We are a small automation firm that sells machine-loading cells, each made to order for one customer.
We need an overhead gantry robot that takes blanks from a part store, tends two vertical machining centres standing side by side, and puts the finished parts back.

1. Volume: 40 a year.
2. Parts: round steel, 80 mm in diameter. Most are 50 mm long; the heaviest weigh 5 kg (127 mm long).
3. A machine may wait at most 10 s for a part exchange, from ready to loader clear.
4. The machines are 1,510 and 1,690 mm wide and stand 1,430 mm apart. Their fixtures are 2,925 mm apart on one line, with seats 792 mm above the floor. Each seat is a bore of 80.4 mm, 8 mm deep. Each roof has an opening of 550 x 300 mm for loading.
5. The store holds at least 90 of the 50 mm blanks and is refilled by hand. It stands between the machines and takes up to 950 mm of width with its doors shut. Nobody may reach in under or through its sides (ISO 13857).
6. The moving parts can park clear of either machine while we service it.
7. The hall is 6.0 m high. Robot and store weigh at most 2,100 kg together, and no single lift on site exceeds 600 kg.
8. Coolant and oil must not drip on people or the floor.
9. If power or air fails, nothing may drop, neither a part nor the axis that carries it.
10. Supply: 200 V three-phase for 3.8 kW of drives, and air at 0.6 MPa. The control cabinet is a separate order.
11. The customer builds the fence; tell us how far away it must stand.
12. Cost: at most 35,000 euros in parts and work, without the cabinet.

---

## What the brief loads the machine with

Both fixtures lie on one line, so two axes are enough: X along a beam and Z up and down. I estimate the moving mass at 157 kg: carriage 68, ram 61, head 18 and two parts of 5 kg. I set 2 m/s on X and 1 m/s on Z.

The hardest load is a runaway into an end stop. The mass brings ½ × 157 × 2² = 314 J, the drive's rotation about 35 J, and a motor still pushing 2,100 N over 50 mm another 105 J. Some 455 J over 50 mm is 9.1 kN at the beam. With two columns about 3 m high, each foot sees about 9.1 × 3 / 2 = 14 kN m.

## Main choices

| Choice | Taken | Rejected, and why |
|---|---|---|
| Supports | two columns | A third adds about 390 kg; 1,895 + 390 exceeds 2,100 kg |
| Beam | 200 x 200 x 8 tube | 250 x 250 x 8 brings the dressed beam to about 620 kg, over the 600 kg lift |
| Vertical axis | one rigid ram | A telescope needs a second set of guides; the ram tops out at 5.36 m, under the 6 m roof |
| Hand | two grippers on a swivel | One gripper must fetch the blank in between: over 10 s of travel alone |
| Store | turning pallet of stacks, with a lift | A flat grid needs a third robot axis |
| Guide seats | short milled strips bedded in epoxy | Milling a 7 m beam means hiring a gantry mill |

## Exchange in under ten seconds

From the top of its stroke to the seated part the ram travels 1.68 m. One gripper would go down, up, across to the store, down, up, back, down and up: 4 × 1.68 + 2 × 1.05 + 2 × 0.65 = 10.1 s at full speed. With two grippers the ram goes down and up once, with a 0.8 s half turn in between: about 6 s with gripping and acceleration.

The swivel axis leans 45°, so one hand points down while the other points sideways. A single 5 kg part, 127 mm long, has its centre 147 mm from that axis. It asks 5 × 9.8 × 0.147 × sin 45° = 5.1 N m, plus about 3 N m to accelerate.

## Beam and columns

The columns stand 5,600 mm apart, which leaves 5,000 mm between floor plates for a machine row of 4,630 mm. The beam is 7,040 mm long and overhangs both columns, so the 6.04 m of travel parks the carriage beyond either machine.

At mid-span the moving mass bends the beam by 1,540 N × 5,600³ / (48 × 210,000 × 37.1 × 10⁶) = 0.7 mm. Taken at the ram, 411 mm ahead of the beam's axis, it also twists the beam, which moves the hand about 0.4 mm at fixture height. Taught positions absorb both. Only the share of the parts varies, 10 kg in 157, or about 0.05 mm.

An 8 mm wall also gives the M8 threads their length. The tube is joined by a butt weld that lies over the right column's pad.

## Straight guides on a tube that is not straight

Six strips, each 2,280 mm long, are short enough to mill singly. They are set in line to 0.05 mm in 1.5 mm of steel-filled epoxy and screwed down once it is hard. A milled rib on the seats locates rail and rack. The ram is short enough to be milled after welding.

## Axes: needed against given

| Axis | Needed | Given |
|---|---|---|
| X | 157 kg × 10 m/s² = 1,570 N, plus rotor and friction | 2,100 N peak: 1.5 kW servo, 5:1, 30-tooth pinion |
| X guide blocks, weight alone | 1,540 N × 0.281 m / 0.14 m / 2 + 1,540 N / 4 = 1.93 kN each | 26.5 kN |
| Z | 89 kg × 9.81 = 873 N standing | 1,420 N rated: 1.5 kW servo, 10:1 |
| Z brake | 873 × 0.0318 / 10 = 2.8 N m | 10 N m |
| Swivel | about 8 N m | 10 N m, air |
| Pallet | 14.3 kg m² × 2.1 rad/s² = 30 N m for 30° in 1 s | 50 N m rated |
| Lift | 21 kg × 9.8 = 206 N | 700 N |

Both racks turn 200 mm of travel into one pinion turn, so 3,000 rpm gives 2 m/s and 1 m/s. The Z motor stays on the carriage; only its rack rides on the ram.

## Seating and holding a part

The wrist hangs on four shoulder screws and gives way by 8 mm. Four springs preload it with 4 × 88 = 352 N, and a switch reports when a part seats. Two bushes on a diagonal guide it. The other two run clear, so four pins do not fight each other.

Each gripper has check valves and a closing spring. On oily steel the spring alone holds 800 × 0.15 = 120 N. In a brake stop, which I estimate at 12.6 m/s², a 5 kg part asks 5 × (9.8 + 12.6) = 112 N.

## A store that brings parts to one point

Twelve nests on a 230 mm radius hold ten blanks each. One nest starts empty for finished parts, which leaves 110 blanks. The pallet turns a stack under the ram, and a lift with 500 mm of stroke raises it to the hand. A sensor finds the top of the stack.

The lower panels end 110 mm above the floor, and the front door stops 81 mm under the table's rail to swing clear of the button ledge. A hand would get in at both places. So a sheet is welded between the lowest rails, 5 mm above their underside and clear of the castors. It is also a pan for oil, and the air hose and two cables rise through it in 30 mm collars. Over the door, a strip overlaps its upper edge by 10 mm from behind, with three grommets for the ledge's cables.

## Drips

A tray runs under the whole travel, with three openings of 550 x 300 for the ram and 30 mm collars round them. The swivel unit is 228 mm across, which leaves about 35 mm a side, less its leads. A raised 127 mm part passes 18 mm above the cross walls' sill. Gutters catch oil from rack and rails between the column heads. They end 1,185 mm short of the beam's ends, so a lower gutter, 1,440 mm long, is screwed to the front of each column. It passes under the head bolts and runs on to the beam's end.

Oil that falls on the store's table would run out over the button ledge. A rim 20 mm high keeps it there, and what seeps past the units falls into the pan. Table and pan each have a drain cock. The lift's motor ends only 3 mm above the pan, so the pan's cock stays open, with a hose to a flat can.

## Pieces, materials and processes

At 40 a year no tooling pays, so shapes come from stock sections, laser-cut sheet and milling.

| Pieces | Material | Process and what it asks |
|---|---|---|
| Columns, beam, ram, hangers | S235 | sawn tube and laser-cut plates, welded; columns, beam and ram are tapped afterwards |
| Guide strips | S235 flat bar | milled, drilled |
| Carriage plates | 6061-T6 | milled from tooling plate, the four walls located by dowels |
| Wrist plate, neck, gripper holder | 6061-T6 | milled; light, as they hang on the ram |
| Wrist adapter | C45 | milled |
| Fingers | 42CrMo4 | milled, hardened, blackened |
| Trays, gutters; the store's pan, rim and strip | DC01, 2 mm | laser, fold, TIG-welded tight |
| Store frame | S235, 40 x 40 x 3 | sawn tube, rivet nuts in the thin wall |
| Panes | polycarbonate, 5 mm | routed |
| Pallet; guide rods | 6061-T6; stainless 303 | milled; sawn bar with turned points |

Bought: rails, racks, pinions, gearboxes, servos, swivel, grippers, turntable, lift, absorbers, energy chains, lubricator, and the lock and reset button for the fence's gate.

## Cables and hoses

Services enter the left column, rise inside it, run through the beam and come up into a junction box. One energy chain serves the carriage, a second the ram. Six air hoses and a sensor cable go down inside the ram.

## Assembly and service

The store stands first. Columns are levelled on jack screws and anchored, then the beam is lifted on with its guides. The carriage slides on from the right end and is closed round its gearboxes. Both motors go into the closed carriage and come out the same way. A crane lowers the ram into its blocks, and a plunger pins it, as it does for later service.

## Check against the brief

1. Volume, 40 a year: met; nothing needs tooling.
2. Parts up to 5 kg: missed should a check valve leak, as the spring's grip alone has only 7% in hand in a brake stop. That is too little: a stop at the Z drive's peak of 4,200 N slows the ram's 89 kg and the drive's rotation, worth 70 kg, at (4,200 − 873) / 159 = 21 m/s², and the part asks 5 × (9.8 + 21) = 154 N. The spring must hold half as much again, 1.5 × 154 / 0.15 = about 1,540 N instead of 800, which may mean a heavier gripper. Which one, and what its size and mass change on hand and swivel, has to be worked out.
3. Exchange in 10 s: about 6 s calculated; to be tested.
4. Fixtures: reached, as the part's centre goes down to 780 mm and seating needs 811 mm. The roof openings leave the hand about 35 mm a side across and at least 54 mm lengthwise, with a 127 mm part held sideways, less its leads. Entry into the 80.4 mm bore is to be tested.
5. Store: met on capacity (110) and width (about 870 mm over connector and foot). The panes leave slots of a few millimetres above the table. Met below it too: the pan closes the bottom, with 3 to 4 mm left round hose and cables in their collars, and the strip over the front door leaves a slot of 5 mm. Behind such a slot ISO 13857 asks 10 mm to moving parts, and nothing moves so near. Its top is open to the hand, so there it relies on the fence.
6. Parking: met at both ends; carriage, ram and hand stop about 420 mm outside the left machine and 500 mm outside the right one.
7. Height 5.36 m, mass 1,895 kg, heaviest lift about 530 kg: met in use, masses estimated. To enter its guides from above, the ram's top must rise to about 5.7 m, which leaves 0.3 m under the roof for eye bolt and crane hook: to be tested, once lifting gear that fits in there has been worked out.
8. Drips: met for what falls into a machine or within the rim of the store's table, and for what drips from rack and rails. Missed at the store's sides: the opening above it reaches 42 mm past the rim, over the right top rail, and the pallet's left edge stands 26 mm out over the rim, above the left rail beside the table. From both rails oil can run down the outside to the floor. A sloping sheet on each must lead it back inside the rim. To be tested outside the middle gutters: there the column gutters begin 102 mm ahead of the beam's axis, just clear of its face, so oil that creeps round the beam's lower edge would miss them. If it does, the beam needs a drip edge there.
9. Failure: missed while the ram hangs on one brake and a leaking check valve leaves a part to a weak spring; to be tested for long parts. The fingers grip only 34 mm of a 127 mm part, which may tilt when it is held sideways by the spring alone. If it does, long parts need longer fingers. The store's lift has a brake too; that it holds the 206 N of a full stack is to be confirmed by its supplier. The Z brake holds 3.6 times the ram's load. There is no counterbalance, and the Z absorbers take 340 J, not a free fall over the whole stroke (89 × 9.8 × 1.71 = 1,490 J). That is a missed case if the brake itself fails. A spring-closed clamp on a Z rail must hold the ram without that brake; its force, enough to catch the ram in motion but not to jerk a part out of the fingers, has to be worked out.
10. Supply: met for power; 2 × 1.5 + 2 × 0.4 = 3.8 kW. Not shown for air: if the swivel's 10 N m are rated at 0.6 MPa, the 8 N m it needs take 0.48 MPa, but the pressure switch lets the cycle run down to 0.45. The supplier must name the rating pressure, and the switch be set by it.
11. Fence: at least 1.6 m high and 900 mm from ram, hand and part, which run in the open between store and tray. Whoever refills the store stands inside it, and key switch and push buttons are in there too, so a gate that merely shuts would let the robot start with someone beside it. With the robot come a guard lock for the gate, with an escape release on the inside, and a reset button. The customer fits the button outside the fence, where the whole space inside can be seen. Both are wired into the robot's safety stop, and once the gate has been open the robot restarts only after that reset.
12. Cost: not costed. Bedded strips, stock tube and folded sheet serve it. Quotes and shop hours must be added up before a price is given.

To confirm with suppliers: the turntable bearing (290 N m against 172 N m from six full stacks side by side), the X chain's free run of 3.3 m, the hold of the lift's brake and the swivel's rating pressure.

## A ram on one brake, a part on a weak spring

The model that follows has neither the rail clamp nor the stronger gripper spring yet. Both hold up its release, because people could be hurt. The two sloping sheets on the store's rails are not in it either, and hold it up because the brief demands them. Longer fingers wait for the tilting test, and a drip edge on the beam for the one with oil.

design.py (build123d, millimetres) builds the pieces and their assembly, and ends with product, the parts list, where each made piece names the folder of its shop programs. Its other words: bodies: what moves as one, the first standing still; joins: how the copies of a body hold; joints: a tree, each at 0 in the pose drawn; stops: copies that meet at the end of a range; couples: gears, screws, belts and cables; springs: their two ends; cables: drawn only; order: each copy with the way it comes from, and how far; show: about six seconds of the product at work; stands: false if it is held, hung or bolted down; mounted: what a wall, door or bench holds; yearly: how many are made in a year; spec: the ratings, loads, sizes and flows of such a product; drives: what moves each axis; tools: tool points with their payload. Part 1 of 6:

FILE: design.py
import math

from build123d import *


# ---------------------------------------------------------------- columns
COLUMN_X = (-2800, 2800)
TUBE, TUBE_WALL, TUBE_R = 200, 8, 12  # EN 10210 hollow section of columns and beam
TUBE_FLAT = TUBE / 2 - TUBE_R
FLOOR_W, FLOOR_L, FLOOR_T, FLOOR_Y = 600, 1500, 25, -150
PLATE, GRINDING = 20, 0.5  # column heads and beam pads are ground on both faces, and welded while bolted to a flat backing
HEAD_T = PLATE - 2 * GRINDING
STUD_PITCH, STUD_H = (360, 740), 130  # bonded M20 anchor rods; the 170 that stand in the concrete are left off
JACK_PITCH = (340, 300)  # levelling screws; the plate is grouted once the column is plumb
HEAD_L, HEAD_W, HEAD_BORE = 780, 260, 80
HEAD_BOLTS = [(x, y) for x in (-360, -130, 130, 360) for y in (-108, 108)]
GUSSET_T, GUSSET_CLIP = 10, 15
FOOT_GUSSET, FOOT_GUSSET_SPLAY = dict(run=230, rise=610, toe=110, nose=70), 18  # one flares from each corner of the tube
SIDE_GUSSET = dict(run=140, rise=190, toe=20, nose=20)
HEAD_GUSSET, HEAD_GUSSET_Y = dict(run=280, rise=190, toe=35, nose=50), 45
BEAM_Z = 2990  # underside
BEAM_MID, BEAM_TOP = BEAM_Z + TUBE / 2, BEAM_Z + TUBE
COLUMN_TOP = BEAM_Z - 2 * HEAD_T
COLUMN_L = COLUMN_TOP - FLOOR_T
INLET_Z, INLET_PLATE, INLET_T, INLET_PITCH, CABLE_BORE = 900, (150, 190), 6, (124, 164), 50  # service inlet on the back of the left column
CONNECTOR, CONNECTOR_CUT, CONNECTOR_PITCH = (43, 140), (35, 112), (32, 130)  # heavy-duty bulkhead housing, size 24 B
GLANDS, GLAND_D, GLAND_L = [(-47, 0), (47, 0)], 20, 24  # M20 x 1.5, for the air hose and the pendant's cord
HAND_HOLE, COVER, COVER_PITCH = 4.75 * IN, 150, (124, 124)  # cut with a hole saw at each turn of the cables in column and beam

# ---------------------------------------------------------------- beam
BEAM_END = 3520
BEAM_JOINT = 2480  # butt weld over the right pad, as the saw takes 6 m
CAP, CAP_T = 190, 6
GUIDE_L = 6840
STRIP_L, X_RAIL_L = GUIDE_L / 3, 3840  # each rail has one joint, and no two joints stand together
FACING, RIB_H = 4.5, 3  # stock on the seats, and the datum rib that is left standing
# The beam is longer than any mill's table: its strips are milled singly, then screwed into a bed of steel-filled epoxy and set in line to 0.05 before it cures
RESIN_T, STRIP_SCREWS = 1.5, range(-1080, 1081, 240)
X_STRIP_T, RAIL_STRIP, RACK_STRIP = 10, (-14, 18), (-15, 60)  # their edges, from the middle of the rail
RACK_STRIP_SCREW_Y = 24
X_SEAT_Y = -TUBE / 2 - RESIN_T - X_STRIP_T
X_RAIL_GAUGE, RAIL_PITCH = 140, 60
RAIL_25 = dict(w=23, h=22, waist=16.6, hole=7, head=11, sink=9, top=36, gap=5.5, width=70, body=47, flange=14, length=84, steel=58, pitch=(45, 57), thread=8, deep=14)
RAIL_20 = dict(w=20, h=17.5, waist=14.6, hole=6, head=9.5, sink=8.5, top=30, gap=4.6, width=44, body=44, flange=8, length=77.5, steel=50.5, pitch=(36, 32), thread=5, deep=6)
MODULE, PRESSURE_ANGLE, BACKLASH = 2, 20, 0.15  # rack and pinions
PINION_TEETH, FELT_TEETH, PINION_TRAVEL = 30, 18, 200
TOOTH_PITCH = PINION_TRAVEL / PINION_TEETH
HELIX = math.acos(math.pi * MODULE / TOOTH_PITCH)
FLANK = math.atan(math.tan(math.radians(PRESSURE_ANGLE)) / math.cos(HELIX))
PINION_R, FELT_R = (z * TOOTH_PITCH / math.tau for z in (PINION_TEETH, FELT_TEETH))
RACK, RACK_L, RACK_SHORT_L, RACK_HOLE_PITCH, RACK_HOLE_Y, RACK_SINK = 24, 1000, 250, 125, -14, 7
RACK_BACK, RACK_PIN = RACK - MODULE, 30  # a pin hole stands so far from each end of a rack
X_RACKS = 6
X_RACK_START = -(X_RACKS * RACK_L + RACK_SHORT_L) / 2
X_RACK_LINE = 58  # pitch line above the lower rail
STOP_X, STOP_H = (-3360, 3265), 23
STOP_L, STOP_STEM, STOP_RISE, STOP_TOP, STOP_CAP, STOP_PITCH = 60, 62, 38, 80, (-112, 38), (36, 46)
ABSORBER_D, ABSORBER_STROKE, ABSORBER_OUT = 33, 50, 70  # M33 x 1.5
TROUGH_X, TROUGH_L, TROUGH_COUNT, TROUGH_Y, TROUGH_W, TROUGH_H, SHEET = -2110, 1390, 4, 10, 140, 60, 2
TROUGH_SCREWS = [(x, 57 * (-1) ** k) for k, x in enumerate(range(-630, 631, 420))]
OUTLET_X = -2030  # the cables come up into the trough
HAND_HOLE_X = (COLUMN_X[0], OUTLET_X)
JUNCTION_X, JUNCTION, JUNCTION_PITCH = OUTLET_X + 20, (180, 100, 55), (160, 80)  # the chain's cables are plugged in here
FLAG_L, FLAG_LEG, FLAG_T, FLAG_HOLES = 60, 35, 3, [(-20, 24), (20, 24)]  # limit flags
OVERRUN, STOP_GAP = 7, 15  # so far past the end of a range its limit switch trips, and its absorber is met
OILER_X, OILER_Y, OILER_Z = -3455, -45, 3310
OILER_BRACKET_W, OILER_BRACKET_FOOT, OILER_BRACKET_H, BRACKET_T = 110, 80, 200, 6
OILER_FOOT_HOLES, OILER_HOLES = [(-30, 50), (30, 50)], [(-42, -20), (42, -20)]
GUTTER_L, GUTTER_W, GUTTER_H, GUTTER_Y, GUTTER_DROP = 2335, 110, 16, -120, 40  # under rack and rails, from one column head to the other
GUTTER_MIDS, GUTTER_SCREWS, GUTTER_DRAIN = (-GUTTER_L / 2, GUTTER_L / 2), [(x, 40) for x in range(-900, 901, 600)], (700, 0)
COLUMN_GUTTER_L, COLUMN_GUTTER_W, COLUMN_GUTTER_H, COLUMN_GUTTER_Z = 2 * (BEAM_END - COLUMN_X[1]), 75, 40, 2895  # on the front of each column, under the head bolts and on to the beam's end
COLUMN_GUTTER_SCREWS, COLUMN_GUTTER_SCREW_H = [(-70, 0), (70, 0)], 28  # above the front wall, so that a key reaches them and oil doesn't

# ---------------------------------------------------------------- drip tray
TRAY_X, TRAY_L, TRAY_COUNT, TRAY_Y, TRAY_Z, TRAY_W, TRAY_H = -3555, 1375, 5, -410, 2315, 380, 125
TRAY_MIDS = [TRAY_X + (k + 0.5) * TRAY_L for k in range(TRAY_COUNT)]
HATCH_X, HATCH_L, HATCH_W, HATCH_R = (-1450, -145, 1475), 550, 300, 30  # openings for the ram
COLLAR_T, COLLAR_H = 3, 30
TRAY_NOTCH_W, TRAY_NOTCH_MOUTH, TRAY_SILL = 240, 360, 55  # a part of 5 kg, 127 long, passes over the cross walls at any angle of the swivel
DRAINS, DRAIN_D, DRAIN_BOSS, DRAIN_BOSS_T = [(x, -50) for x in (-3200, -870, -520, 640, 2400)], 12, 30, 10  # M12 x 1.5
TRAY_FLANGE_T, TRAY_BOLTS = 6, [(y, z) for y in (-165, 165) for z in (25, 80)]  # each length is a closed pan, bolted to the next above the oil
TRAY_SCREW_PITCH, SEAL_T = 280, 1
HANGER_X = (-1765, 450, 1790)
BAR, BAR_WALL, BAR_R = 40, 3, 4.5  # square tube of hangers, arms and station
MOUNT, MOUNT_T, HANGER_PITCH = 120, 10, (90, 90)
HANGER_L = BEAM_Z - MOUNT_T - TRAY_Z + BAR
TRAY_FRONT = TRAY_Y - TRAY_W / 2
HANGER_ARM_L, BRACKET_ARM_L = -TRAY_FRONT - BAR / 2, -TRAY_FRONT - TUBE / 2 - MOUNT_T
BRACKET_Z, BRACKET_H, BRACKET_PITCH, WEB_T = 2155, 350, (90, 220), 6
WEB = [(0, 0), (420, 0), (420, -15), (130, -60), (60, -130), (25, -280), (0, -280)]

# ---------------------------------------------------------------- carriage: u runs along the beam from the ram's axis, h up from the beam's
CARRIAGE_X, X_RANGE = -55, (-3000, 3040)
WALL, SIDE_T, DECK_T, CAVITY = 20, 15, 12, 147
BOX_LEFT, BOX_RIGHT, BOX_BOTTOM, BOX_TOP, FRONT_BOTTOM = -190, 115, -120, 310, -145
WING_RIGHT, WING_TOP, CORNER_R = 165, 115, 10
STEP_H, STEP_U, STEP_DEPTH, LOBE_U, LOBE_H = 90, -115, 95, -157, 178  # left of the ram the box steps down, and only a lobe is left for the Z gearbox
BACK_Y = X_SEAT_Y - RAIL_25["top"]  # rear face of the back plate
FRONT_Y = BACK_Y - WALL - CAVITY  # rear face of the front plate
DECK_Z = BEAM_MID + BOX_TOP + DECK_T
X_BLOCKS = [(u, side * X_RAIL_GAUGE / 2) for u in (-140, 116) for side in (-1, 1)]
Z_RAIL_U, Z_RACK_LINE = 24, -72
Z_BLOCKS = [(side * Z_RAIL_U, h) for h in (-105, 135) for side in (-1, 1)]
BLOCK_BED_W, BLOCK_BED = 2 * Z_RAIL_U + RAIL_20["width"], 3  # the Z blocks bear on the walls of a channel
X_DRIVE = (30, X_RACK_LINE - X_RAIL_GAUGE / 2 + PINION_R)  # both drives and their felt pinions
X_FELT = (-55, X_RACK_LINE - X_RAIL_GAUGE / 2 + FELT_R)
Z_DRIVE = (Z_RACK_LINE - PINION_R, 232)
Z_FELT = (Z_RACK_LINE - FELT_R, 140)
X_GEAR = dict(pilot=110, flange=115, corner=146, body=108, circle=130, mesh=(8, 40))  # size 115 planetary gearbox, and its mesh screw
Z_GEAR = dict(pilot=90, flange=100, corner=136, body=98, circle=120, mesh=(5, 8))  # size 100
GEAR_SHAFT, FLANGE_T = 32, 12
PILOT_L, MESH_TRAVEL, MESH_NOTCH = 16, 0.5, (50, 55)  # a screw slides each gearbox in its oblong seat to set the backlash
MOTOR, MOTOR_CORNER, MOTOR_PILOT, MOTOR_SHAFT, MOTOR_L, BRAKE_L, ENCODER_D, ENCODER_L = 130, 165, 110, 22, 135, 45, 108, 28  # 130 flange servo
X_GEAR_PITCH, Z_GEAR_PITCH, MOTOR_PITCH = ((circle / math.sqrt(2),) * 2 for circle in (X_GEAR["circle"], Z_GEAR["circle"], 145))
INLINE_L, ANGLE_AXIS, ANGLE_NECK, ADAPTER_L = 140, 74, 120, 35
PINION_FROM, PINION_W, KEY_W, KEY_H, KEY_L, KEY_SEAT = 25, 30, 10, 8, 28, 11  # DIN 6885 key on a 32 shaft
END_WASHER_D, END_WASHER_T = 42, 9
POWER_SOCKET, PLUG_SEAT, PLUG_L = 105, 80, 38
POWER_PLUG, SIGNAL_PLUG = 23, 17  # M23 for power and brake, M17 for the encoder
MOTOR_WINDOW, PLUG_NOTCH = 135, (80, 105)
DECK_WINDOW, DECK_WINDOW_Y, PLUG_BAY = (136, 152), FRONT_Y + 81, (70, 42)  # the X motor is lifted out through it
HUB_SCREW, KEY_HOLE = 20, 10  # a key reaches the screw of each clamp hub through a side plate
SIDE_U = (BOX_LEFT + SIDE_T / 2, BOX_RIGHT - SIDE_T / 2)
SIDE_BACK_H, BACK_DOWEL_H = (0, 140, 270), (-70, 295)
SIDE_FRONT_H, FRONT_DOWEL_H, SIDE_TOP_AT = ((-100, -10, 70), (-100, 85, 270)), ((-70, 40), BACK_DOWEL_H), ((112,), (32, 112))  # in the left side plate, and in the right
SIDE_COVER, SIDE_COVER_H, SIDE_COVER_PITCH = (143, 212), 202, (90, 160)
CHEEK_U, CHEEK_DOWN, CHEEK_ALONG = 87.5, (45, 100), (60, 160)
CHEEK = [(0, 0), (190, 0), (190, -35), (30, -130), (0, -130)]
EAR_GUSSET, EAR_GUSSET_Y, EAR_GUSSET_DOWN, EAR_GUSSET_ALONG = [(0, 0), (95, 0), (95, -25), (20, -85), (0, -85)], -50, 60, (20, 80)
DECK_REAR, EAR_RIGHT, EAR_FRONT = 80, 190, -60
DECK_SLOT, DECK_SLOT_AT = (68, 130), (41, -15)
HOOD_T, HOOD_H, HOOD_LEFT_Y, HOOD_REAR_U = 1.5, 154, (-120, 40), (-150, 80)
X_SENSORS, Z_SENSORS = [(-140, 122), (-70, 122)], [(62, -103), (62, -63)]
FLAG_X = [CARRIAGE_X + u + end + side * (OVERRUN + FLAG_L / 2) for (u, _), end, side in zip(X_SENSORS, X_RANGE, (-1, 1))]
BUFFER_U, BUFFER_H, BUFFER_SEAT, BUFFER_PITCH, BUFFER_OUT = -112, (57.5, 297.5), (70, 25, 36), 48, 18
BUFFER_D, BUFFER_L, BUFFER_STROKE = 25, 130, 25  # hydraulic, M25 x 1.5
PARK_H, PARK_D, PARK_L, PARK_PIN, PARK_STROKE, PARK_HOLE, PARK_PITCH = -55, 20, 54, 10, 10, 11, 140  # a plunger M20 x 1.5 pins the ram for service
VALVES_AT, VALVES, VALVES_PITCH = (-85, 5), (130, 100, 55), (116, 86)
DISTRIBUTOR_AT, DISTRIBUTOR_BODY, DISTRIBUTOR_HOLES, OUTLET_PITCH = (57, 15), (30, 100, 22), [(0, -42), (0, 42)], 14  # inside the left side plate
X_OIL_HOLES, Z_OIL_HOLES, OIL_HOLE = [(-50, side * X_RAIL_GAUGE / 2) for side in (-1, 1)], [(-Z_RAIL_U, -10), (Z_RAIL_U, 35)], 16  # one for the two blocks of each rail

# ---------------------------------------------------------------- ram
RAM, RAM_WALL, RAM_R, RAM_L, RAM_Z, Z_RANGE = 80, 4, 6, 2450, 2170, (-980, 730)
Z_STRIP_T, Z_RAIL_STRIP, Z_RACK_STRIP = 14 - FACING, (-10, 10), (-10, 45)  # the welded ram fits the table, and both seats are milled on it
Z_SEAT_Y = FRONT_Y - WALL + BLOCK_BED - RAIL_20["top"]
RAM_Y = Z_SEAT_Y - Z_STRIP_T - RAM / 2
Z_RAIL_L, Z_RAIL_MID, Z_RACK_L, Z_RACK_TOP = 2400, 3385, 2000, 4380
RAM_STOP_U, RAM_STOP_BASE, RAM_STOP_NOSE, RAM_STOP_HOLES, RAM_STOP_DOWELS = -61, (22, 130), (68, 40), [(0, -33), (0, 33)], [(0, -55), (0, 55)]
RAM_STOP_Z = [BEAM_MID + h - end + side * (BUFFER_L - BUFFER_SEAT[1] / 2 + STOP_GAP + RAM_STOP_NOSE[1] / 2) for h, end, side in zip(BUFFER_H, Z_RANGE[::-1], (-1, 1))]
RAM_FLAG_Z = [BEAM_MID + h - end + side * (OVERRUN + FLAG_L / 2) for (_, h), end, side in zip(Z_SENSORS, Z_RANGE[::-1], (-1, 1))]
HOSE_HOLE_Z, HOSE_BORE = (2370, 3800), 32
RAM_CAP, RAM_CAP_T, LIFTING_THREAD = 76, 12, 12  # takes a DIN 580 eye bolt while the ram is slung
RAM_FLANGE, RAM_FLANGE_T, RAM_FLANGE_BORE, RAM_FLANGE_PITCH, RAM_DOWELS = (130, 96), 12, 50, (108, 50), [(-54, 0), (54, 0)]
SENSOR_BOX_Z, SENSOR_BOX, SENSOR_BOX_HOLES = 2265, (56, 140, 26), [(0, -62), (0, 62)]

# ---------------------------------------------------------------- energy chains
LINK_PITCH, LINK_BAR, LINK_PIN = 56, 20, 12
X_LINK_H, X_LINK_INSIDE, Z_LINK_H, Z_LINK_INSIDE = 54, (32, 75), 35, (25, 38)  # the heavy X links carry their longest free run of 3.3 m
CHAIN_END_L, CHAIN_END_CHEEK, CHAIN_END_SCREWS = 56, 10, (-36, -18)
X_CHAIN_W, X_CHAIN_R, X_CHAIN_FIXED, X_CHAIN_BEND, X_CHAIN_U = 98, 110, -1300, 1900, 180
Z_CHAIN_W, Z_CHAIN_R, Z_CHAIN_FIXED, Z_CHAIN_BEND, Z_CHAIN_MOVING, Z_CHAIN_U = 54, 100, 3620, 4660, 4070, 78
X_CHAIN_Z = BEAM_TOP + SHEET + X_LINK_H / 2  # lower run
Z_CHAIN_FRONT = RAM_Y - RAM / 2 + Z_LINK_H / 2
Z_CHAIN_BACK = Z_CHAIN_FRONT + 2 * Z_CHAIN_R
POST_RISER = (20, 30)  # lifts the post over the X motor's encoder
POST_W, POST_FOOT, POST_H, POST_HOLES = 80, 80, Z_CHAIN_FIXED - DECK_Z - POST_RISER[1], [(-20, 69), (25, 69)]
POST_Y = Z_CHAIN_BACK - Z_LINK_H / 2
X_LINK, Z_LINK = (X_CHAIN_W, X_LINK_H, X_LINK_INSIDE), (Z_CHAIN_W, Z_LINK_H, Z_LINK_INSIDE)
TOW_U, TOW_H, TOW_WINDOW, TOW_WINDOW_H = (-30, 118), (-50, 150), (50, 120), 60
TOW_HOLES = [(u, h) for u in (-15, 15) for h in (-30, 130)]

# ---------------------------------------------------------------- head
WRIST_W, WRIST_L, WRIST_R, ADAPTER_T, SPRUNG_T = 130, 144, 8, 20, 16
GUIDE_PITCH, GUIDE_D, GUIDE_PIN_L, GUIDE_SEAT, SEAT_TRAVEL = (100, 112), 12, 40, 10, 8  # ISO 7379 shoulder screws in reamed seats
BUSH_D, BUSH_PRESS, BUSH_COLLAR = 16, 0.05, 18
BUSH_BORE, FREE_BORE = 12.1, 12.5  # two bushes on a diagonal guide and two run clear; a bore closes by 0.04 when its bush is pressed in
DOWEL_PRESS, DOWEL_SLIP, DOWEL_SEAT = 0.02, 0.02, 10
DOWEL_FLOAT = 2  # the second of two dowels enters a slot that is so much longer than wide
RACK_DOWEL_L, PLATE_DOWEL_L = 32, 28
SPRING_D, SPRING_WIRE, SPRING_COILS, SPRING_FREE, SPRING_L = 23, 2.2, 3.5, 36, GUIDE_PIN_L - SPRUNG_T
ADAPTER_Z = RAM_Z - RAM_FLANGE_T - ADAPTER_T
SPRUNG_Z = ADAPTER_Z - GUIDE_PIN_L
SWIVEL_U, SWIVEL_Z, SWIVEL_TILT = -15, 1930, 45  # where the swivel's axis meets those of both grippers
TABLE_FACE, TABLE_D, TABLE_T, SWIVEL, SWIVEL_PITCH = 20, 76, 16, (94, 200, 60), (52, 72)
SWIVEL_BACK = TABLE_FACE + TABLE_T + SWIVEL[2]
VALVE_BLOCK_REACH, VALVE_BLOCK_L, VALVE_BLOCK_STEP = 150, 190, 5  # the swivel unit's throttles and switches lie in a block on its lower flank
NECK_U, NECK_W, NECK_L, NECK_PITCH = 7.5, 75, 90, (46, 56)
NECK_REACH, NECK_FLARE = 81, 27  # it widens to the right, down to the seat of the swivel unit
NECK_DOWELS, SWIVEL_DOWELS, GRIPPER_DOWELS = ([(0, -y), (0, y)] for y in (28, 36, 41))
HOLDER_W, HOLDER_L, HOLDER_FACE, HOLDER_FLAT = 100, 100, 42, 20
HOLDER_SCREWS, HOLDER_DOWELS = [(0, -18), (0, 18)], [(-25, 0), (25, 0)]
GRIPPER, GRIPPER_PITCH, JAW_TOP, JAW_SCREWS = (60, 151, 63), (42, 82), 70, [(0, 11), (0, 24)]
JAW_RANGE = (-1.5, 4.5)  # the fingers meet the blank at 0, with stroke left to squeeze it
FINGER_W, FINGER_Y, FINGER_BASE, FINGER_H = 28, (3, 54), 12, 67
SLEEVE_D, SLEEVE_L, SLEEVE_SEAT = 9, 4, 2.2  # centring sleeves round the finger screws
BLANK_D, BLANK_L, TOOL_REACH = 80, 50, 170
SHOULDER_D, SHOULDER_Z = 60, TOOL_REACH - HOLDER_FACE - JAW_TOP - BLANK_L / 2  # open or shut, the fingers meet the blank with their shoulders
SERRATIONS, SERRATION_PITCH, SERRATION_DEPTH, SERRATION_ANGLE = 10, 3, 1.6, 60
TOOL_X = CARRIAGE_X + SWIVEL_U

# ---------------------------------------------------------------- part station
STATION_X, STATION_Y, STATION_W, STATION_D, STATION_H = -210, -460, 680, 800, 1820
LEG_Z, LEG_PLATE_T = 70, 10
FOOT_LUG, FOOT_LUG_T = (0, -50), 4  # a concrete screw 10 x 70 holds each foot to the floor
CASTOR_Y, CASTOR_D, CASTOR_W, CASTOR_H, CASTOR_TRAIL = 240, 75, 25, 100, 25
BENCH_Z, BENCH_T, BENCH_W, BENCH_GAP = 876, 4, 596, 2
RIM_L, RIM_H, BENCH_DRAIN = STATION_D - 2 * BENCH_GAP, 20, (150, -290)  # the rim keeps oil on the bench
PAN_Z, PAN_DRAIN, PAN_LEADS = 125, (100, -320), [(-210, -100), (-230, 290), (-190, 290)]  # closes the bottom; the air hose and the machines' two cables rise through it
KNEE_OUT, LEDGE_DROP, LEDGE_ANGLE, APRON_H = 25, 60, 45, 120  # ahead of the legs the bench slopes down as a ledge for the buttons, and ends in an upright lip
STATION_RAILS_Z = (140, BENCH_Z - BAR / 2, STATION_H - 50)
BENCH_SCREWS = (480, STATION_D - BAR)
PANEL_T, PANEL_Z, FRONT_PANEL_TOP = 2, (110, BENCH_Z - BAR), 755
PANE_T, PANE_Z = 5, (BENCH_Z + BENCH_T + BENCH_GAP, 1745)  # no finger passes under a pane (ISO 13857)
PANEL_EDGE, PANEL_INSET = 12, 70
LAMP_X, BUTTON_X, STOP_BUTTON_X, BUTTON_HOLE = -270, (-170, -115, -60, 120, 175, 230), 295, 22.5  # IEC 60947-5-1 holes
KEY_SWITCH_X = 10
LEDGE_STRIP_Z, LEDGE_STRIP_IN = (FRONT_PANEL_TOP - 10, BENCH_Z - BAR), 5  # closes the gap over the front door, from behind
LEDGE_LEADS = [(x - 8, 54) for x in (LAMP_X, KEY_SWITCH_X, STOP_BUTTON_X)]
DUMP_VALVE_AT, HOSE_ENTRY_AT, LEAD_HOLE = (35, 600), (-90, 445), 16
FRONT_HINGE_X, FRONT_HINGE_Z, FRONT_DOOR_SWING = -268, (200, 665), 90  # the hinges stop the front door short of the left machine
CAM_LOCK_AT, CAM_LOCK_D, CAM_LOCK_FLATS, CAM_LOCK_L = (275, 725), 22, 20, 38  # quarter-turn lock M22 x 1.5
CAM_L, CAM_W, CAM_T, CAM_SLOT = 45, 18, 4, (14, 64)  # its cam passes through the side panel, behind the leg
REAR_STOP_AT, SOCKET_AT, LOCK_LEAD_AT = (-200, 780), (-200, 300), (-248, 335)
DOORWAY, DOOR_GAP, DOOR_HANDLE_X = (460, 600), 3, 160  # loading door in the rear pane
HINGE, HINGE_T, HINGE_PITCH, HINGE_SPAN = 50, 9, 30, 400
AIR_UNIT_AT, HANDLE_AT, PENDANT_AT, FITTING_PITCH = (-135, 600), (160, 465), (-15, 1455), 70
# The pallet turns one stack after another under the ram, where a lift raises it to the hand; one nest starts empty for the finished parts
PALLET_D, PALLET_T, PALLET_PITCH, PALLET_DOWELS = 580, 20, (100, 100), [(-70, 0), (70, 0)]
NESTS, NEST_R, NEST_BORE, STACK_COUNT = 12, 230, 62, 10
INDEXER_GAUGE, LIFT_GAUGE = 170, 130  # indexer and lift stand on three rails, and share the middle one
PALLET_AHEAD = (INDEXER_GAUGE + LIFT_GAUGE) / 2
NEST_TURN = math.asin(PALLET_AHEAD / NEST_R)
PALLET_X, PALLET_Y = TOOL_X - NEST_R * math.cos(NEST_TURN), RAM_Y - PALLET_AHEAD
INDEXER, INDEXER_H, INDEXER_PITCH, INDEXER_HOLE = 200, 50, (INDEXER_GAUGE, INDEXER_GAUGE), 120
LIFT_STROKE, LIFT_PAD_H, LIFT_PITCH, LIFT_HOLE = 500, 45, (44, LIFT_GAUGE), 90
ROD_D, ROD_L, ROD_THREAD, ROD_POINT, ROD_TIP, ROD_R = 16, (490, 470), 18, 40, 6, 49  # staggered, so that a blank never meets four points at one height
ROD_SHANK, SPIGOT_D, SPIGOT_L = 10, 8.02, 9  # the points are pressed in, as the rods are too long for the lathe
# A sensor on a post to the right of the lift looks between the rods, just over a full stack, and finds the top of the stack that rises
STACK_SENSOR_GAP, STACK_SENSOR_H = 55, INDEXER_H + PALLET_T + STACK_COUNT * BLANK_L + 10
SENSOR_POST_X, SENSOR_POST_W, SENSOR_POST_FOOT, SENSOR_POST_H = 110, 60, 45, STACK_SENSOR_H + 16
SENSOR_POST_HOLES, SENSOR_LEAD_AT = [(-18, 33), (18, 33)], (275, 160)

# ---------------------------------------------------------------- earth screws, each on a masked spot
COLUMN_EARTH, BEAM_EARTH, DECK_EARTH = (70, 150), (-2250, 45), (105, 68)
STATION_EARTH = 80  # under the lift's rail, from its left end

PITCH = {4: 0.7, 5: 0.8, 6: 1, 8: 1.25, 10: 1.5, 12: 1.75, 16: 2, 20: 2.5}
CLEAR = {4: 4.5, 5: 5.5, 6: 6.6, 8: 9, 10: 11, 12: 13.5, 16: 17.5, 20: 22}
SINK = {4: (8, 5), 5: (10, 6), 6: (11, 7), 8: (15, 9)}  # counterbores for ISO 4762 heads
RIVET_NUT, RIVET_SINK = {5: (7, 11), 6: (9, 13), 10: (13, 21)}, 1.5  # hole and length of the countersunk rivet nuts
LEAD_IN = 0.5
RIGHT, LEFT, REAR, FRONT, UP, DOWN = (1, 0, 0), (-1, 0, 0), (0, 1, 0), (0, -1, 0), (0, 0, 1), (0, 0, -1)
ABOVE, BELOW = (Align.CENTER, Align.CENTER, Align.MIN), (Align.CENTER, Align.CENTER, Align.MAX)
CUT = Mode.SUBTRACT


# ================================================================ features
def on(origin, normal=UP, x=None):
    """A place whose z is the normal."""
    return Location(Plane(origin, x_dir=x or (REAR if normal[0] else RIGHT), z_dir=normal))


def grid(pitch, at=(0, 0)):
    return [(at[0] + i * pitch[0] / 2, at[1] + j * pitch[1] / 2) for i in (-1, 1) for j in (-1, 1)]


def row(length, pitch, y=0, start=None):
    first = (-length / 2 if start is None else start) + pitch / 2
    return [(first + k * pitch, y) for k in range(round(length / pitch))]


def spots(face, points, z=0):
    """Places at the points of a face, which is a place or a height."""
    face = face if isinstance(face, Location) else Pos(0, 0, face)
    return [face * Pos(x, y, z) for x, y in points]


def block(x, y, z, mode=Mode.ADD):
    with Locations((sum(x) / 2, sum(y) / 2, sum(z) / 2)):
        Box(abs(x[1] - x[0]), abs(y[1] - y[0]), abs(z[1] - z[0]), mode=mode)


def boss(d, z0, z1, *places, mode=Mode.ADD):
    with Locations(*[place * Pos(0, 0, z0) for place in places or [Pos()]]):
        Cylinder(d / 2, z1 - z0, align=ABOVE, mode=mode)


def drill(face, points, d, depth):
    if points:
        boss(d, -depth, 0, *spots(face, points), mode=CUT)


def tap(face, points, d, depth):
    """Blind threads, with the tap drill three pitches deeper."""
    drill(face, points, d, depth)
    drill(face, points, round(d - PITCH[d] + 0.01, 1), depth + 3 * PITCH[d])


def counterbore(face, points, d, depth, sink=None):
    drill(face, points, CLEAR[d], depth)
    drill(face, points, SINK[d][0], sink or SINK[d][1])


def dowel_seats(face, points, d, past=2):
    """Blind reamed holes, with the drill a little deeper."""
    drill(face, points, d - DOWEL_PRESS, DOWEL_SEAT)
    drill(face, points, d - 0.2, DOWEL_SEAT + past)


def dowel_pair(face, points, d, depth):
    """A reamed hole, and a slot that points at it."""
    hole, slot = points
    drill(face, [hole], d + DOWEL_SLIP, depth)
    with BuildSketch(Plane(spots(face, [slot])[0]), mode=Mode.PRIVATE) as shape:
        SlotOverall(d + DOWEL_FLOAT, d + DOWEL_SLIP, rotation=90 * (hole[0] == slot[0]))
    extrude(shape.sketch, -depth, mode=CUT)


def countersink(face, points, d, depth, sink):
    drill(face, points, d, depth)
    for place in spots(face, points):
        with Locations(place):
            Cone(d / 2, d / 2 + sink, sink, align=BELOW, mode=CUT)


def rivet_holes(face, points, d):
    """Countersunk holes for rivet nuts in one wall of a square tube."""
    countersink(face, points, RIVET_NUT[d][0], BAR_WALL, RIVET_SINK)


def flipped(points):
    """The same points as seen from the underside."""
    return [(x, -y) for x, y in points]


UNDERSIDE = on((0, 0, 0), DOWN)


def corner(sketch, *points):
    return [v for v in sketch.vertices() if any(math.dist((v.X, v.Y), p) < 0.01 for p in points)]


def circles(part, d):
    return part.edges().filter_by(GeomType.CIRCLE).filter_by(lambda e: abs(2 * e.radius - d) < 0.001).sort_by(Axis.Z)


def outline(points, plane=Plane.XY):
    if sum(a[0] * b[1] - b[0] * a[1] for a, b in zip(points, [*points[1:], points[0]])) < 0:
        points = points[::-1]
    with BuildSketch(plane, mode=Mode.PRIVATE) as shape:
        Polygon(*points, align=None)
    return shape.sketch


def rounded(w, h, r, z=0, at=(0, 0)):
    with BuildSketch(Plane.XY.offset(z), mode=Mode.PRIVATE) as shape:
        with Locations(at):
            RectangleRounded(w, h, r)
    return shape.sketch


def tube_section(size, wall, r, plane=Plane.XY):
    with BuildSketch(plane, mode=Mode.PRIVATE) as shape:
        RectangleRounded(size, size, r)
        RectangleRounded(size - 2 * wall, size - 2 * wall, r - wall, mode=CUT)
    return shape.sketch


def angle_section(foot, height, t):
    """Sheet bent once at an inside radius of t: heel at the origin, foot along +y, leg along +z."""
    with BuildSketch(Plane.YZ, mode=Mode.PRIVATE) as shape:
        Polygon((0, 0), (foot, 0), (foot, t), (t, t), (t, height), (0, height), align=None)
        fillet(corner(shape, (t, t)), t)
        fillet(corner(shape, (0, 0)), 2 * t)
    return shape.sketch


def channel_section(width, height, t):
    w = width / 2
    with BuildSketch(Plane.YZ, mode=Mode.PRIVATE) as shape:
        Polygon((-w, 0), (w, 0), (w, height), (w - t, height), (w - t, t), (t - w, t), (t - w, height), (-w, height), align=None)
        fillet(corner(shape, (w - t, t), (t - w, t)), t)
        fillet(corner(shape, (w, 0), (-w, 0)), 2 * t)
    return shape.sketch


def flange_section(size, across, plane=Plane.XY):
    with BuildSketch(plane, mode=Mode.PRIVATE) as shape:
        Rectangle(size, size)
        Circle(across / 2, mode=Mode.INTERSECT)
    return shape.sketch


# ================================================================ columns
def make_floor_plate():
    with BuildPart() as plate:
        extrude(rounded(FLOOR_W, FLOOR_L, 15, at=(0, FLOOR_Y)), FLOOR_T)
        drill(FLOOR_T, grid(STUD_PITCH), CLEAR[20], FLOOR_T)
        drill(FLOOR_T, grid(JACK_PITCH), 16, FLOOR_T)
    return plate.part


def make_column():
    with BuildPart() as column:
        extrude(tube_section(TUBE, TUBE_WALL, TUBE_R), COLUMN_L)
        drill(on((0, -TUBE / 2, BRACKET_Z - FLOOR_T), FRONT), grid(BRACKET_PITCH), 8, TUBE_WALL)
        drill(on((0, -TUBE / 2, COLUMN_GUTTER_Z + COLUMN_GUTTER_SCREW_H - FLOOR_T), FRONT), COLUMN_GUTTER_SCREWS, 6, TUBE_WALL)
    return column.part


def make_service_column():
    inlet = on((0, TUBE / 2, INLET_Z - FLOOR_T), REAR)
    with BuildPart() as column:
        add(make_column())
        drill(inlet, [(0, 0)], HAND_HOLE, TUBE_WALL)
        drill(inlet, grid(INLET_PITCH), 5, TUBE_WALL)
        drill(inlet, [COLUMN_EARTH], 6, TUBE_WALL)
    return column.part


def make_inlet_plate():
    with BuildPart() as plate:
        extrude(rounded(*INLET_PLATE, 8), INLET_T)
        extrude(rounded(*CONNECTOR_CUT, 3), INLET_T, mode=CUT)
        drill(INLET_T, grid(INLET_PITCH), CLEAR[5], INLET_T)
        drill(INLET_T, grid(CONNECTOR_PITCH), 4, INLET_T)
        drill(INLET_T, GLANDS, GLAND_D, INLET_T)
    return plate.part


def column_gusset(run, rise, toe, nose):
    """Blunt at the plate and at the tube; the clipped corner clears their seam."""
    with BuildPart() as gusset:
        extrude(outline([(GUSSET_CLIP, 0), (run, 0), (run, toe), (nose, rise), (0, rise), (0, GUSSET_CLIP)]), GUSSET_T / 2, both=True)
    return gusset.part


def make_foot_gusset():
    return column_gusset(**FOOT_GUSSET)


def make_side_gusset():
    return column_gusset(**SIDE_GUSSET)


def make_head_gusset():
    return column_gusset(**HEAD_GUSSET)


def beam_seat(hole):
    with BuildPart() as plate:
        extrude(rounded(HEAD_L, HEAD_W, 10), HEAD_T)
        drill(HEAD_T, [(0, 0)], HEAD_BORE, HEAD_T)
        drill(HEAD_T, HEAD_BOLTS, hole, HEAD_T)
    return plate.part


def make_head_plate():
    return beam_seat(CLEAR[16])


def make_beam_pad():
    return beam_seat(16)


# ================================================================ beam
TROUGH_MIDS = [TROUGH_X + (k + 0.5) * TROUGH_L for k in range(TROUGH_COUNT)]
X_RACK_HOLES = row(-2 * X_RACK_START, RACK_HOLE_PITCH, X_RACK_LINE + RACK_HOLE_Y)
X_RACK_SPANS = [(X_RACK_START + k * RACK_L, length) for k, length in enumerate([RACK_L] * X_RACKS + [RACK_SHORT_L])]
STRIP_MIDS = (-STRIP_L, 0, STRIP_L)
RAIL_STRIP_HOLES, RACK_STRIP_HOLES = ([(mid + x, y) for mid in STRIP_MIDS for x in STRIP_SCREWS] for y in (0, RACK_STRIP_SCREW_Y))


def chain_end_holes(width):
    return [(x, side * (width + CHAIN_END_CHEEK) / 2) for x in CHAIN_END_SCREWS for side in (-1, 1)]


def shifted(points, x, y=0):
    return [(px + x, py + y) for px, py in points]


def within(points, x0, x1):
    """The points that fall on a length from x0 to x1, measured from its middle."""
    return [(x - (x0 + x1) / 2, y) for x, y in points if x0 < x < x1]


RACK_DOWEL = [(RACK_PIN, RACK_HOLE_Y)]  # its seat's rib keeps a rack in line, so one dowel takes each length's thrust
X_RACK_PINS = [p for x, _ in X_RACK_SPANS for p in shifted(RACK_DOWEL, x, X_RACK_LINE)]
STRIP_HOLES = shifted(RAIL_STRIP_HOLES, 0, X_RAIL_GAUGE / 2) + shifted(RACK_STRIP_HOLES, 0, -X_RAIL_GAUGE / 2)


def beam_length(x0, x1):
    top, bottom, front, rear = TUBE / 2, on((0, 0, -TUBE / 2), DOWN), on((0, -TUBE / 2, 0), FRONT), on((0, TUBE / 2, 0), REAR)
    holes = [
        (top, [p for x in TROUGH_MIDS for p in shifted(TROUGH_SCREWS, x, TROUGH_Y)], 6),
        (top, shifted(chain_end_holes(X_CHAIN_W), X_CHAIN_FIXED, TROUGH_Y), 5),
        (top, [p for x in FLAG_X for p in shifted(FLAG_HOLES, x, -TUBE / 2)], 4),
        (top, [BEAM_EARTH], 6),
        (top, shifted(OILER_FOOT_HOLES, OILER_X, OILER_Y), 8),
        (top, [(OUTLET_X, TROUGH_Y)], CABLE_BORE),
        (top, grid(JUNCTION_PITCH, (JUNCTION_X, TROUGH_Y)), 5),
        (rear, [(x, 0) for x in HAND_HOLE_X], HAND_HOLE),
        (rear, [p for x in HAND_HOLE_X for p in grid(COVER_PITCH, (x, 0))], 5),
        (bottom, [p for x in GUTTER_MIDS for p in flipped(shifted(GUTTER_SCREWS, x, GUTTER_Y))], 6),
        (bottom, [(COLUMN_X[0], 0)], CABLE_BORE),
        (bottom, [p for x in HANGER_X for p in grid(HANGER_PITCH, (x, 0))], 8),
        (front, [p for x in STOP_X for p in grid(STOP_PITCH, (x, STOP_H))], 8),
        (front, STRIP_HOLES, 6),
    ]
    with BuildPart() as beam:
        extrude(tube_section(TUBE, TUBE_WALL, TUBE_R, Plane.YZ), (x1 - x0) / 2, both=True)
        for face, points, d in holes:
            drill(face, within(points, x0, x1), d, TUBE_WALL)
    return beam.part


def make_beam():
    return beam_length(-BEAM_END, BEAM_JOINT)


def make_beam_extension():
    return beam_length(BEAM_JOINT, BEAM_END)


def make_beam_cap():
    with BuildPart() as cap:
        extrude(rounded(CAP, CAP, 7), CAP_T)
    return cap.part


def make_hand_hole_cover():
    with BuildPart() as cover:
        extrude(rounded(COVER, COVER, 8), SHEET)
        drill(SHEET, grid(COVER_PITCH), CLEAR[5], SHEET)
    return cover.part


def seat_strip(length, edges, t, rail_thread, rib=None, holes=(), screw_y=None):
    """Flat bar under a rail, whose middle line is y = 0. Rail and rack are clamped against the flanks of the rib while their screws are tightened."""
    with BuildPart() as strip:
        block((-length / 2, length / 2), edges, (0, t))
        if rib:
            block((-length / 2, length / 2), rib, (t, t + RIB_H))
        for points, d in [(row(length, RAIL_PITCH), rail_thread), *holes]:
            drill(t, points, d, t)
        if screw_y is not None:
            counterbore(t + RIB_H, [(x, screw_y) for x in STRIP_SCREWS], 6, t + RIB_H, sink=RIB_H + SINK[6][1])
    return strip.part


def make_rail_strip():
    return seat_strip(STRIP_L, RAIL_STRIP, X_STRIP_T, 6, (RAIL_25["w"] / 2, RAIL_STRIP[1]), screw_y=0)


def rack_strip(k):
    ends = STRIP_MIDS[k] - STRIP_L / 2, STRIP_MIDS[k] + STRIP_L / 2
    return seat_strip(STRIP_L, RACK_STRIP, X_STRIP_T, 6, (RAIL_25["w"] / 2, X_RACK_LINE - RACK_BACK),
                      [(within(X_RACK_HOLES, *ends), 6), (within(X_RACK_PINS, *ends), 6 - DOWEL_PRESS)], RACK_STRIP_SCREW_Y)


def make_left_rack_strip():
    return rack_strip(0)


def make_middle_rack_strip():
    return rack_strip(1)


def make_right_rack_strip():
    return rack_strip(2)


def make_resin_bed(edges, holes):
    with BuildPart() as bed:
        block((-GUIDE_L / 2, GUIDE_L / 2), edges, (0, RESIN_T))
        drill(RESIN_T, holes, CLEAR[6], RESIN_T)
    return bed.part


ABSORBER_RISE = -TUBE / 2 - BACK_Y + WALL / 2


def make_end_stop():
    with BuildPart() as stop:
        block((-STOP_L / 2, STOP_L / 2), (-STOP_STEM / 2, STOP_STEM / 2), (0, STOP_RISE))
        block((-STOP_L / 2, STOP_L / 2), STOP_CAP, (STOP_RISE, STOP_TOP))
        drill(STOP_TOP, grid(STOP_PITCH), CLEAR[8], STOP_TOP)
        drill(on((STOP_L / 2, 0, ABSORBER_RISE), RIGHT), [(0, 0)], ABSORBER_D, STOP_L)
    return stop.part


def make_trough():
    with BuildPart() as trough:
        extrude(channel_section(TROUGH_W, TROUGH_H, SHEET), TROUGH_L / 2, both=True)
        drill(SHEET, TROUGH_SCREWS, CLEAR[6], SHEET)
    return trough.part


def make_feed_trough():
    with BuildPart() as trough:
        add(make_trough())
        drill(SHEET, [(OUTLET_X - TROUGH_MIDS[0], 0)], CABLE_BORE + 14, SHEET)
        drill(SHEET, shifted(chain_end_holes(X_CHAIN_W), X_CHAIN_FIXED - TROUGH_MIDS[0]) + grid(JUNCTION_PITCH, (JUNCTION_X - TROUGH_MIDS[0], 0)), CLEAR[5], SHEET)
    return trough.part


def bent_angle(length, foot, height, t, foot_holes, foot_d, leg_holes=(), leg_d=0):
    with BuildPart() as angle:
        extrude(angle_section(foot, height, t), length / 2, both=True)
        drill(t, foot_holes, foot_d, t)
        drill(on((0, 0, 0), FRONT), leg_holes, leg_d, t)
    return angle.part


def make_limit_flag():
    return bent_angle(FLAG_L, FLAG_LEG, FLAG_LEG, FLAG_T, FLAG_HOLES, CLEAR[4])


def make_lubricator_bracket():
    return bent_angle(OILER_BRACKET_W, OILER_BRACKET_FOOT, OILER_BRACKET_H, BRACKET_T, OILER_FOOT_HOLES, CLEAR[8], shifted(OILER_HOLES, 0, OILER_Z - BEAM_TOP), 6)


def make_gutter():
    with BuildPart() as gutter:
        extrude(channel_section(GUTTER_W, GUTTER_H, SHEET), GUTTER_L / 2, both=True)
        drill(SHEET, GUTTER_SCREWS, CLEAR[6], SHEET)
        drill(SHEET, [GUTTER_DRAIN], CLEAR[DRAIN_D], SHEET)
    return gutter.part


def gutter_wall(width):
    with BuildPart() as end:
        extrude(rounded(width - 2 * SHEET, GUTTER_H - SHEET, SHEET, at=(0, (GUTTER_H + SHEET) / 2)), SHEET)
    return end.part


def make_gutter_end():
    return gutter_wall(GUTTER_W)


def make_column_gutter():
    x, y = COLUMN_GUTTER_L / 2, COLUMN_GUTTER_W / 2
    with BuildPart() as gutter:  # its rear wall is the higher one, and lies against the column
        extrude(channel_section(COLUMN_GUTTER_W, COLUMN_GUTTER_H, SHEET), x, both=True)
        block((-x, x), (-y, y - SHEET), (GUTTER_H, COLUMN_GUTTER_H), CUT)
        drill(on((0, y, COLUMN_GUTTER_SCREW_H), REAR), COLUMN_GUTTER_SCREWS, CLEAR[6], SHEET)
        drill(SHEET, [(0, 0)], CLEAR[DRAIN_D], SHEET)
    return gutter.part


def make_column_gutter_end():
    return gutter_wall(COLUMN_GUTTER_W)


def make_drain_boss():
    with BuildPart() as socket:
        boss(DRAIN_BOSS, 0, DRAIN_BOSS_T)
        Hole(DRAIN_D / 2)
    return socket.part


# ================================================================ drip tray
ARM_HOLES = [(x, side * TRAY_SCREW_PITCH / 2) for x in COLUMN_X + HANGER_X for side in (-1, 1)]


def tray_length(k):
    ends = TRAY_MIDS[k] - TRAY_L / 2, TRAY_MIDS[k] + TRAY_L / 2
    with BuildPart() as tray:
        extrude(channel_section(TRAY_W, TRAY_H, SHEET), TRAY_L / 2, both=True)
        drill(SHEET, within(ARM_HOLES, *ends), CLEAR[6], SHEET)
        drill(SHEET, within(DRAINS, *ends), CLEAR[DRAIN_D], SHEET)
        for at in within([(x, 0) for x in HATCH_X], *ends):
            extrude(rounded(HATCH_L, HATCH_W, HATCH_R, at=at), SHEET, mode=CUT)
    return tray.part


def make_left_end_tray():
    return tray_length(0)


def make_left_machine_tray():
    return tray_length(1)


def make_station_tray():
    return tray_length(2)


def make_right_machine_tray():
    return tray_length(3)


def make_right_end_tray():
    return tray_length(4)


def tray_wall(t, bolts=()):
    with BuildPart() as wall:
        extrude(rounded(TRAY_W - 2 * SHEET, TRAY_H - SHEET, SHEET, at=(0, (TRAY_H + SHEET) / 2)), t)
        drill(t, bolts, CLEAR[8], t)
    return wall.part


def make_tray_end():
    return tray_wall(SHEET)


def make_tray_flange():
    sill = [(side * TRAY_NOTCH_W / 2, TRAY_SILL) for side in (-1, 1)]
    with BuildPart() as flange:
        add(tray_wall(TRAY_FLANGE_T, TRAY_BOLTS))
        with BuildSketch() as notch:
            Polygon(*sill, (TRAY_NOTCH_MOUTH / 2, TRAY_H), (-TRAY_NOTCH_MOUTH / 2, TRAY_H), align=None)
            fillet(corner(notch, *sill), HATCH_R)
        extrude(amount=TRAY_FLANGE_T, mode=CUT)
    return flange.part


def make_tray_collar():
    with BuildPart() as collar:  # two such halves of flat bar keep the oil from running down an opening
        extrude(rounded(HATCH_L + 2 * COLLAR_T, HATCH_W + 2 * COLLAR_T, HATCH_R + COLLAR_T), COLLAR_H)
        extrude(rounded(HATCH_L, HATCH_W, HATCH_R), COLLAR_H, mode=CUT)
        split(bisect_by=Plane.YZ)
    return collar.part


def square_bar(length, holes=(), thread=6):
    """Square tube along z, with holes for rivet nuts in its +y wall at the given heights."""
    with BuildPart() as bar:
        extrude(tube_section(BAR, BAR_WALL, BAR_R), length)
        rivet_holes(on((0, BAR / 2, 0), REAR), [(0, -z) for z in holes], thread)
    return bar.part


def tray_arm(length):
    return square_bar(length, [length - (TRAY_W + side * TRAY_SCREW_PITCH) / 2 for side in (-1, 1)])


def make_hanger():
    return square_bar(HANGER_L)


def make_hanger_arm():
    return tray_arm(HANGER_ARM_L)


def make_bracket_arm():
    return tray_arm(BRACKET_ARM_L)


def make_hanger_plate():
    with BuildPart() as plate:
        extrude(rounded(MOUNT, MOUNT, 8), MOUNT_T)
        drill(MOUNT_T, grid(HANGER_PITCH), CLEAR[8], MOUNT_T)
    return plate.part


def make_bracket_plate():
    with BuildPart() as plate:
        extrude(rounded(MOUNT, BRACKET_H, 8), MOUNT_T)
        drill(MOUNT_T, grid(BRACKET_PITCH), CLEAR[8], MOUNT_T)
    return plate.part


def make_bracket_web():
    with BuildPart() as web:
        extrude(outline(WEB), WEB_T / 2, both=True)
    return web.part


# ================================================================ carriage
X_BLOCK_HOLES = [p for at in X_BLOCKS for p in grid(RAIL_25["pitch"], at)]
Z_BLOCK_HOLES = [p for at in Z_BLOCKS for p in grid(RAIL_20["pitch"][::-1], at)]
BACK_SIDE_HOLES = [(u, h) for u in SIDE_U for h in SIDE_BACK_H]
FRONT_SIDE_HOLES = [(u, h) for u, heights in zip(SIDE_U, SIDE_FRONT_H) for h in heights]
SIDE_EDGES = [on((0, 0, 0), LEFT), on((CAVITY, 0, 0), RIGHT)]
CHEEK_HOLES = [(CHEEK_U, BOX_TOP - down) for down in CHEEK_DOWN]
BUFFER_SEAT_HOLES = [(BUFFER_U + side * BUFFER_PITCH / 2, h) for h in BUFFER_H for side in (-1, 1)]

EAR_GUSSET_U = CHEEK_U + SIDE_T / 2
DECK_HOLES = ([(u, FRONT_Y + along) for u, screws in zip(SIDE_U, SIDE_TOP_AT) for along in screws] + [(CHEEK_U, BACK_Y + along) for along in CHEEK_ALONG]
              + [(EAR_GUSSET_U + along, EAR_GUSSET_Y) for along in EAR_GUSSET_ALONG])
X_MESH_EDGE, Z_MESH_EDGE = on((X_DRIVE[0], BOX_BOTTOM + MESH_NOTCH[1], WALL / 2), FRONT), on((LOBE_U, Z_DRIVE[1], WALL / 2), LEFT)


def gearbox_seat(plate, size, at, edge, z):
    """An oblong bore with its lead-in at height z, and the thread of the mesh screw from the edge."""
    with BuildSketch(mode=Mode.PRIVATE) as bore, Locations(at):
        SlotOverall(size["pilot"] + 2 * MESH_TRAVEL, size["pilot"], rotation=90 * abs(edge.z_axis.direction.Y))
    extrude(bore.sketch, WALL, mode=CUT)
    chamfer(plate.edges(Select.LAST).filter_by_position(Axis.Z, z - 1, z + 1), LEAD_IN)
    drill(edge, [(0, 0)], *size["mesh"])


def make_back_plate():
    left, right, floor = X_DRIVE[0] - PLUG_NOTCH[0] / 2, X_DRIVE[0] + PLUG_NOTCH[0] / 2, BOX_TOP - PLUG_NOTCH[1]
    with BuildPart() as plate:
        with BuildSketch() as shape:
            Polygon((BOX_LEFT, BOX_BOTTOM), (WING_RIGHT, BOX_BOTTOM), (WING_RIGHT, WING_TOP), (BOX_RIGHT, WING_TOP), (BOX_RIGHT, BOX_TOP),
                    (right, BOX_TOP), (right, floor), (left, floor), (left, BOX_TOP), (BOX_LEFT, BOX_TOP), align=None)
            fillet(corner(shape, (BOX_RIGHT, WING_TOP), (right, floor), (left, floor)), CORNER_R)
            with Locations(Z_DRIVE):
                RectangleRounded(MOTOR_WINDOW, MOTOR_WINDOW, CORNER_R, mode=CUT)
            with Locations((X_DRIVE[0], BOX_BOTTOM)):
                RectangleRounded(MESH_NOTCH[0], 2 * MESH_NOTCH[1], CORNER_R, mode=CUT)
        extrude(amount=WALL)
        gearbox_seat(plate, X_GEAR, X_DRIVE, X_MESH_EDGE, WALL)
        for u in SIDE_U:
            dowel_pair(WALL, [(u, h) for h in BACK_DOWEL_H], 8, WALL)
        drill(WALL, X_OIL_HOLES, OIL_HOLE, WALL)
        drill(WALL, grid(X_GEAR_PITCH, X_DRIVE), 8, WALL)
        drill(WALL, [X_FELT], 10, WALL)
        drill(WALL, X_SENSORS, 12, WALL)
        drill(WALL, BACK_SIDE_HOLES, CLEAR[6], WALL)
        counterbore(WALL, X_BLOCK_HOLES, 8, WALL)
        counterbore(WALL, CHEEK_HOLES, 6, WALL)
    return plate.part


def make_front_plate():
    with BuildPart() as plate:
        with BuildSketch() as shape:
            Polygon((BOX_LEFT, FRONT_BOTTOM), (BOX_RIGHT, FRONT_BOTTOM), (BOX_RIGHT, BOX_TOP), (LOBE_U, BOX_TOP), (LOBE_U, LOBE_H), (STEP_U, LOBE_H), (STEP_U, STEP_H), (BOX_LEFT, STEP_H), align=None)
            fillet(corner(shape, (LOBE_U, LOBE_H), (STEP_U, LOBE_H), (STEP_U, STEP_H)), CORNER_R)
        extrude(amount=WALL)
        block((-BLOCK_BED_W / 2, BLOCK_BED_W / 2), (FRONT_BOTTOM, BOX_TOP), (WALL - BLOCK_BED, WALL), CUT)
        gearbox_seat(plate, Z_GEAR, Z_DRIVE, Z_MESH_EDGE, 0)
        for u, heights in zip(SIDE_U, FRONT_DOWEL_H):
            dowel_pair(WALL, [(u, h) for h in heights], 8, WALL)
        drill(WALL, Z_OIL_HOLES, OIL_HOLE, WALL)
        drill(WALL, [(0, PARK_H)], PARK_D, WALL)
        drill(WALL, BUFFER_SEAT_HOLES, 10, WALL)
        drill(WALL, [Z_FELT], 10, WALL)
        drill(WALL, Z_SENSORS, 12, WALL)
        counterbore(WALL, grid(Z_GEAR_PITCH, Z_DRIVE), 8, WALL)
        counterbore(WALL, FRONT_SIDE_HOLES, 6, WALL)
        counterbore(UNDERSIDE, flipped(Z_BLOCK_HOLES), 5, WALL)
    return plate.part


def side_plate_edges(k):
    for edge, screws, dowels in zip(SIDE_EDGES, (SIDE_FRONT_H[k], SIDE_BACK_H), (FRONT_DOWEL_H[k], BACK_DOWEL_H)):
        tap(edge, [(h, 0) for h in screws], 6, 15)
        dowel_seats(edge, [(h, 0) for h in dowels], 8, past=0.5)
    tap(on((0, BOX_TOP, 0), REAR), [(x, 0) for x in SIDE_TOP_AT[k]], 6, 15)


def make_stepped_side_plate():
    with BuildPart() as plate:  # on the left; x runs from the front plate to the back plate
        with BuildSketch() as shape:
            Polygon((0, BOX_BOTTOM), (CAVITY, BOX_BOTTOM), (CAVITY, BOX_TOP), (STEP_DEPTH, BOX_TOP), (STEP_DEPTH, STEP_H), (0, STEP_H), align=None)
            fillet(corner(shape, (STEP_DEPTH, STEP_H)), CORNER_R)
        extrude(amount=SIDE_T / 2, both=True)
        side_plate_edges(0)
        drill(SIDE_T / 2, shifted(DISTRIBUTOR_HOLES, *DISTRIBUTOR_AT), 5, SIDE_T)
        drill(SIDE_T / 2, [(INLINE_L - HUB_SCREW, Z_DRIVE[1])], KEY_HOLE, SIDE_T)
    return plate.part
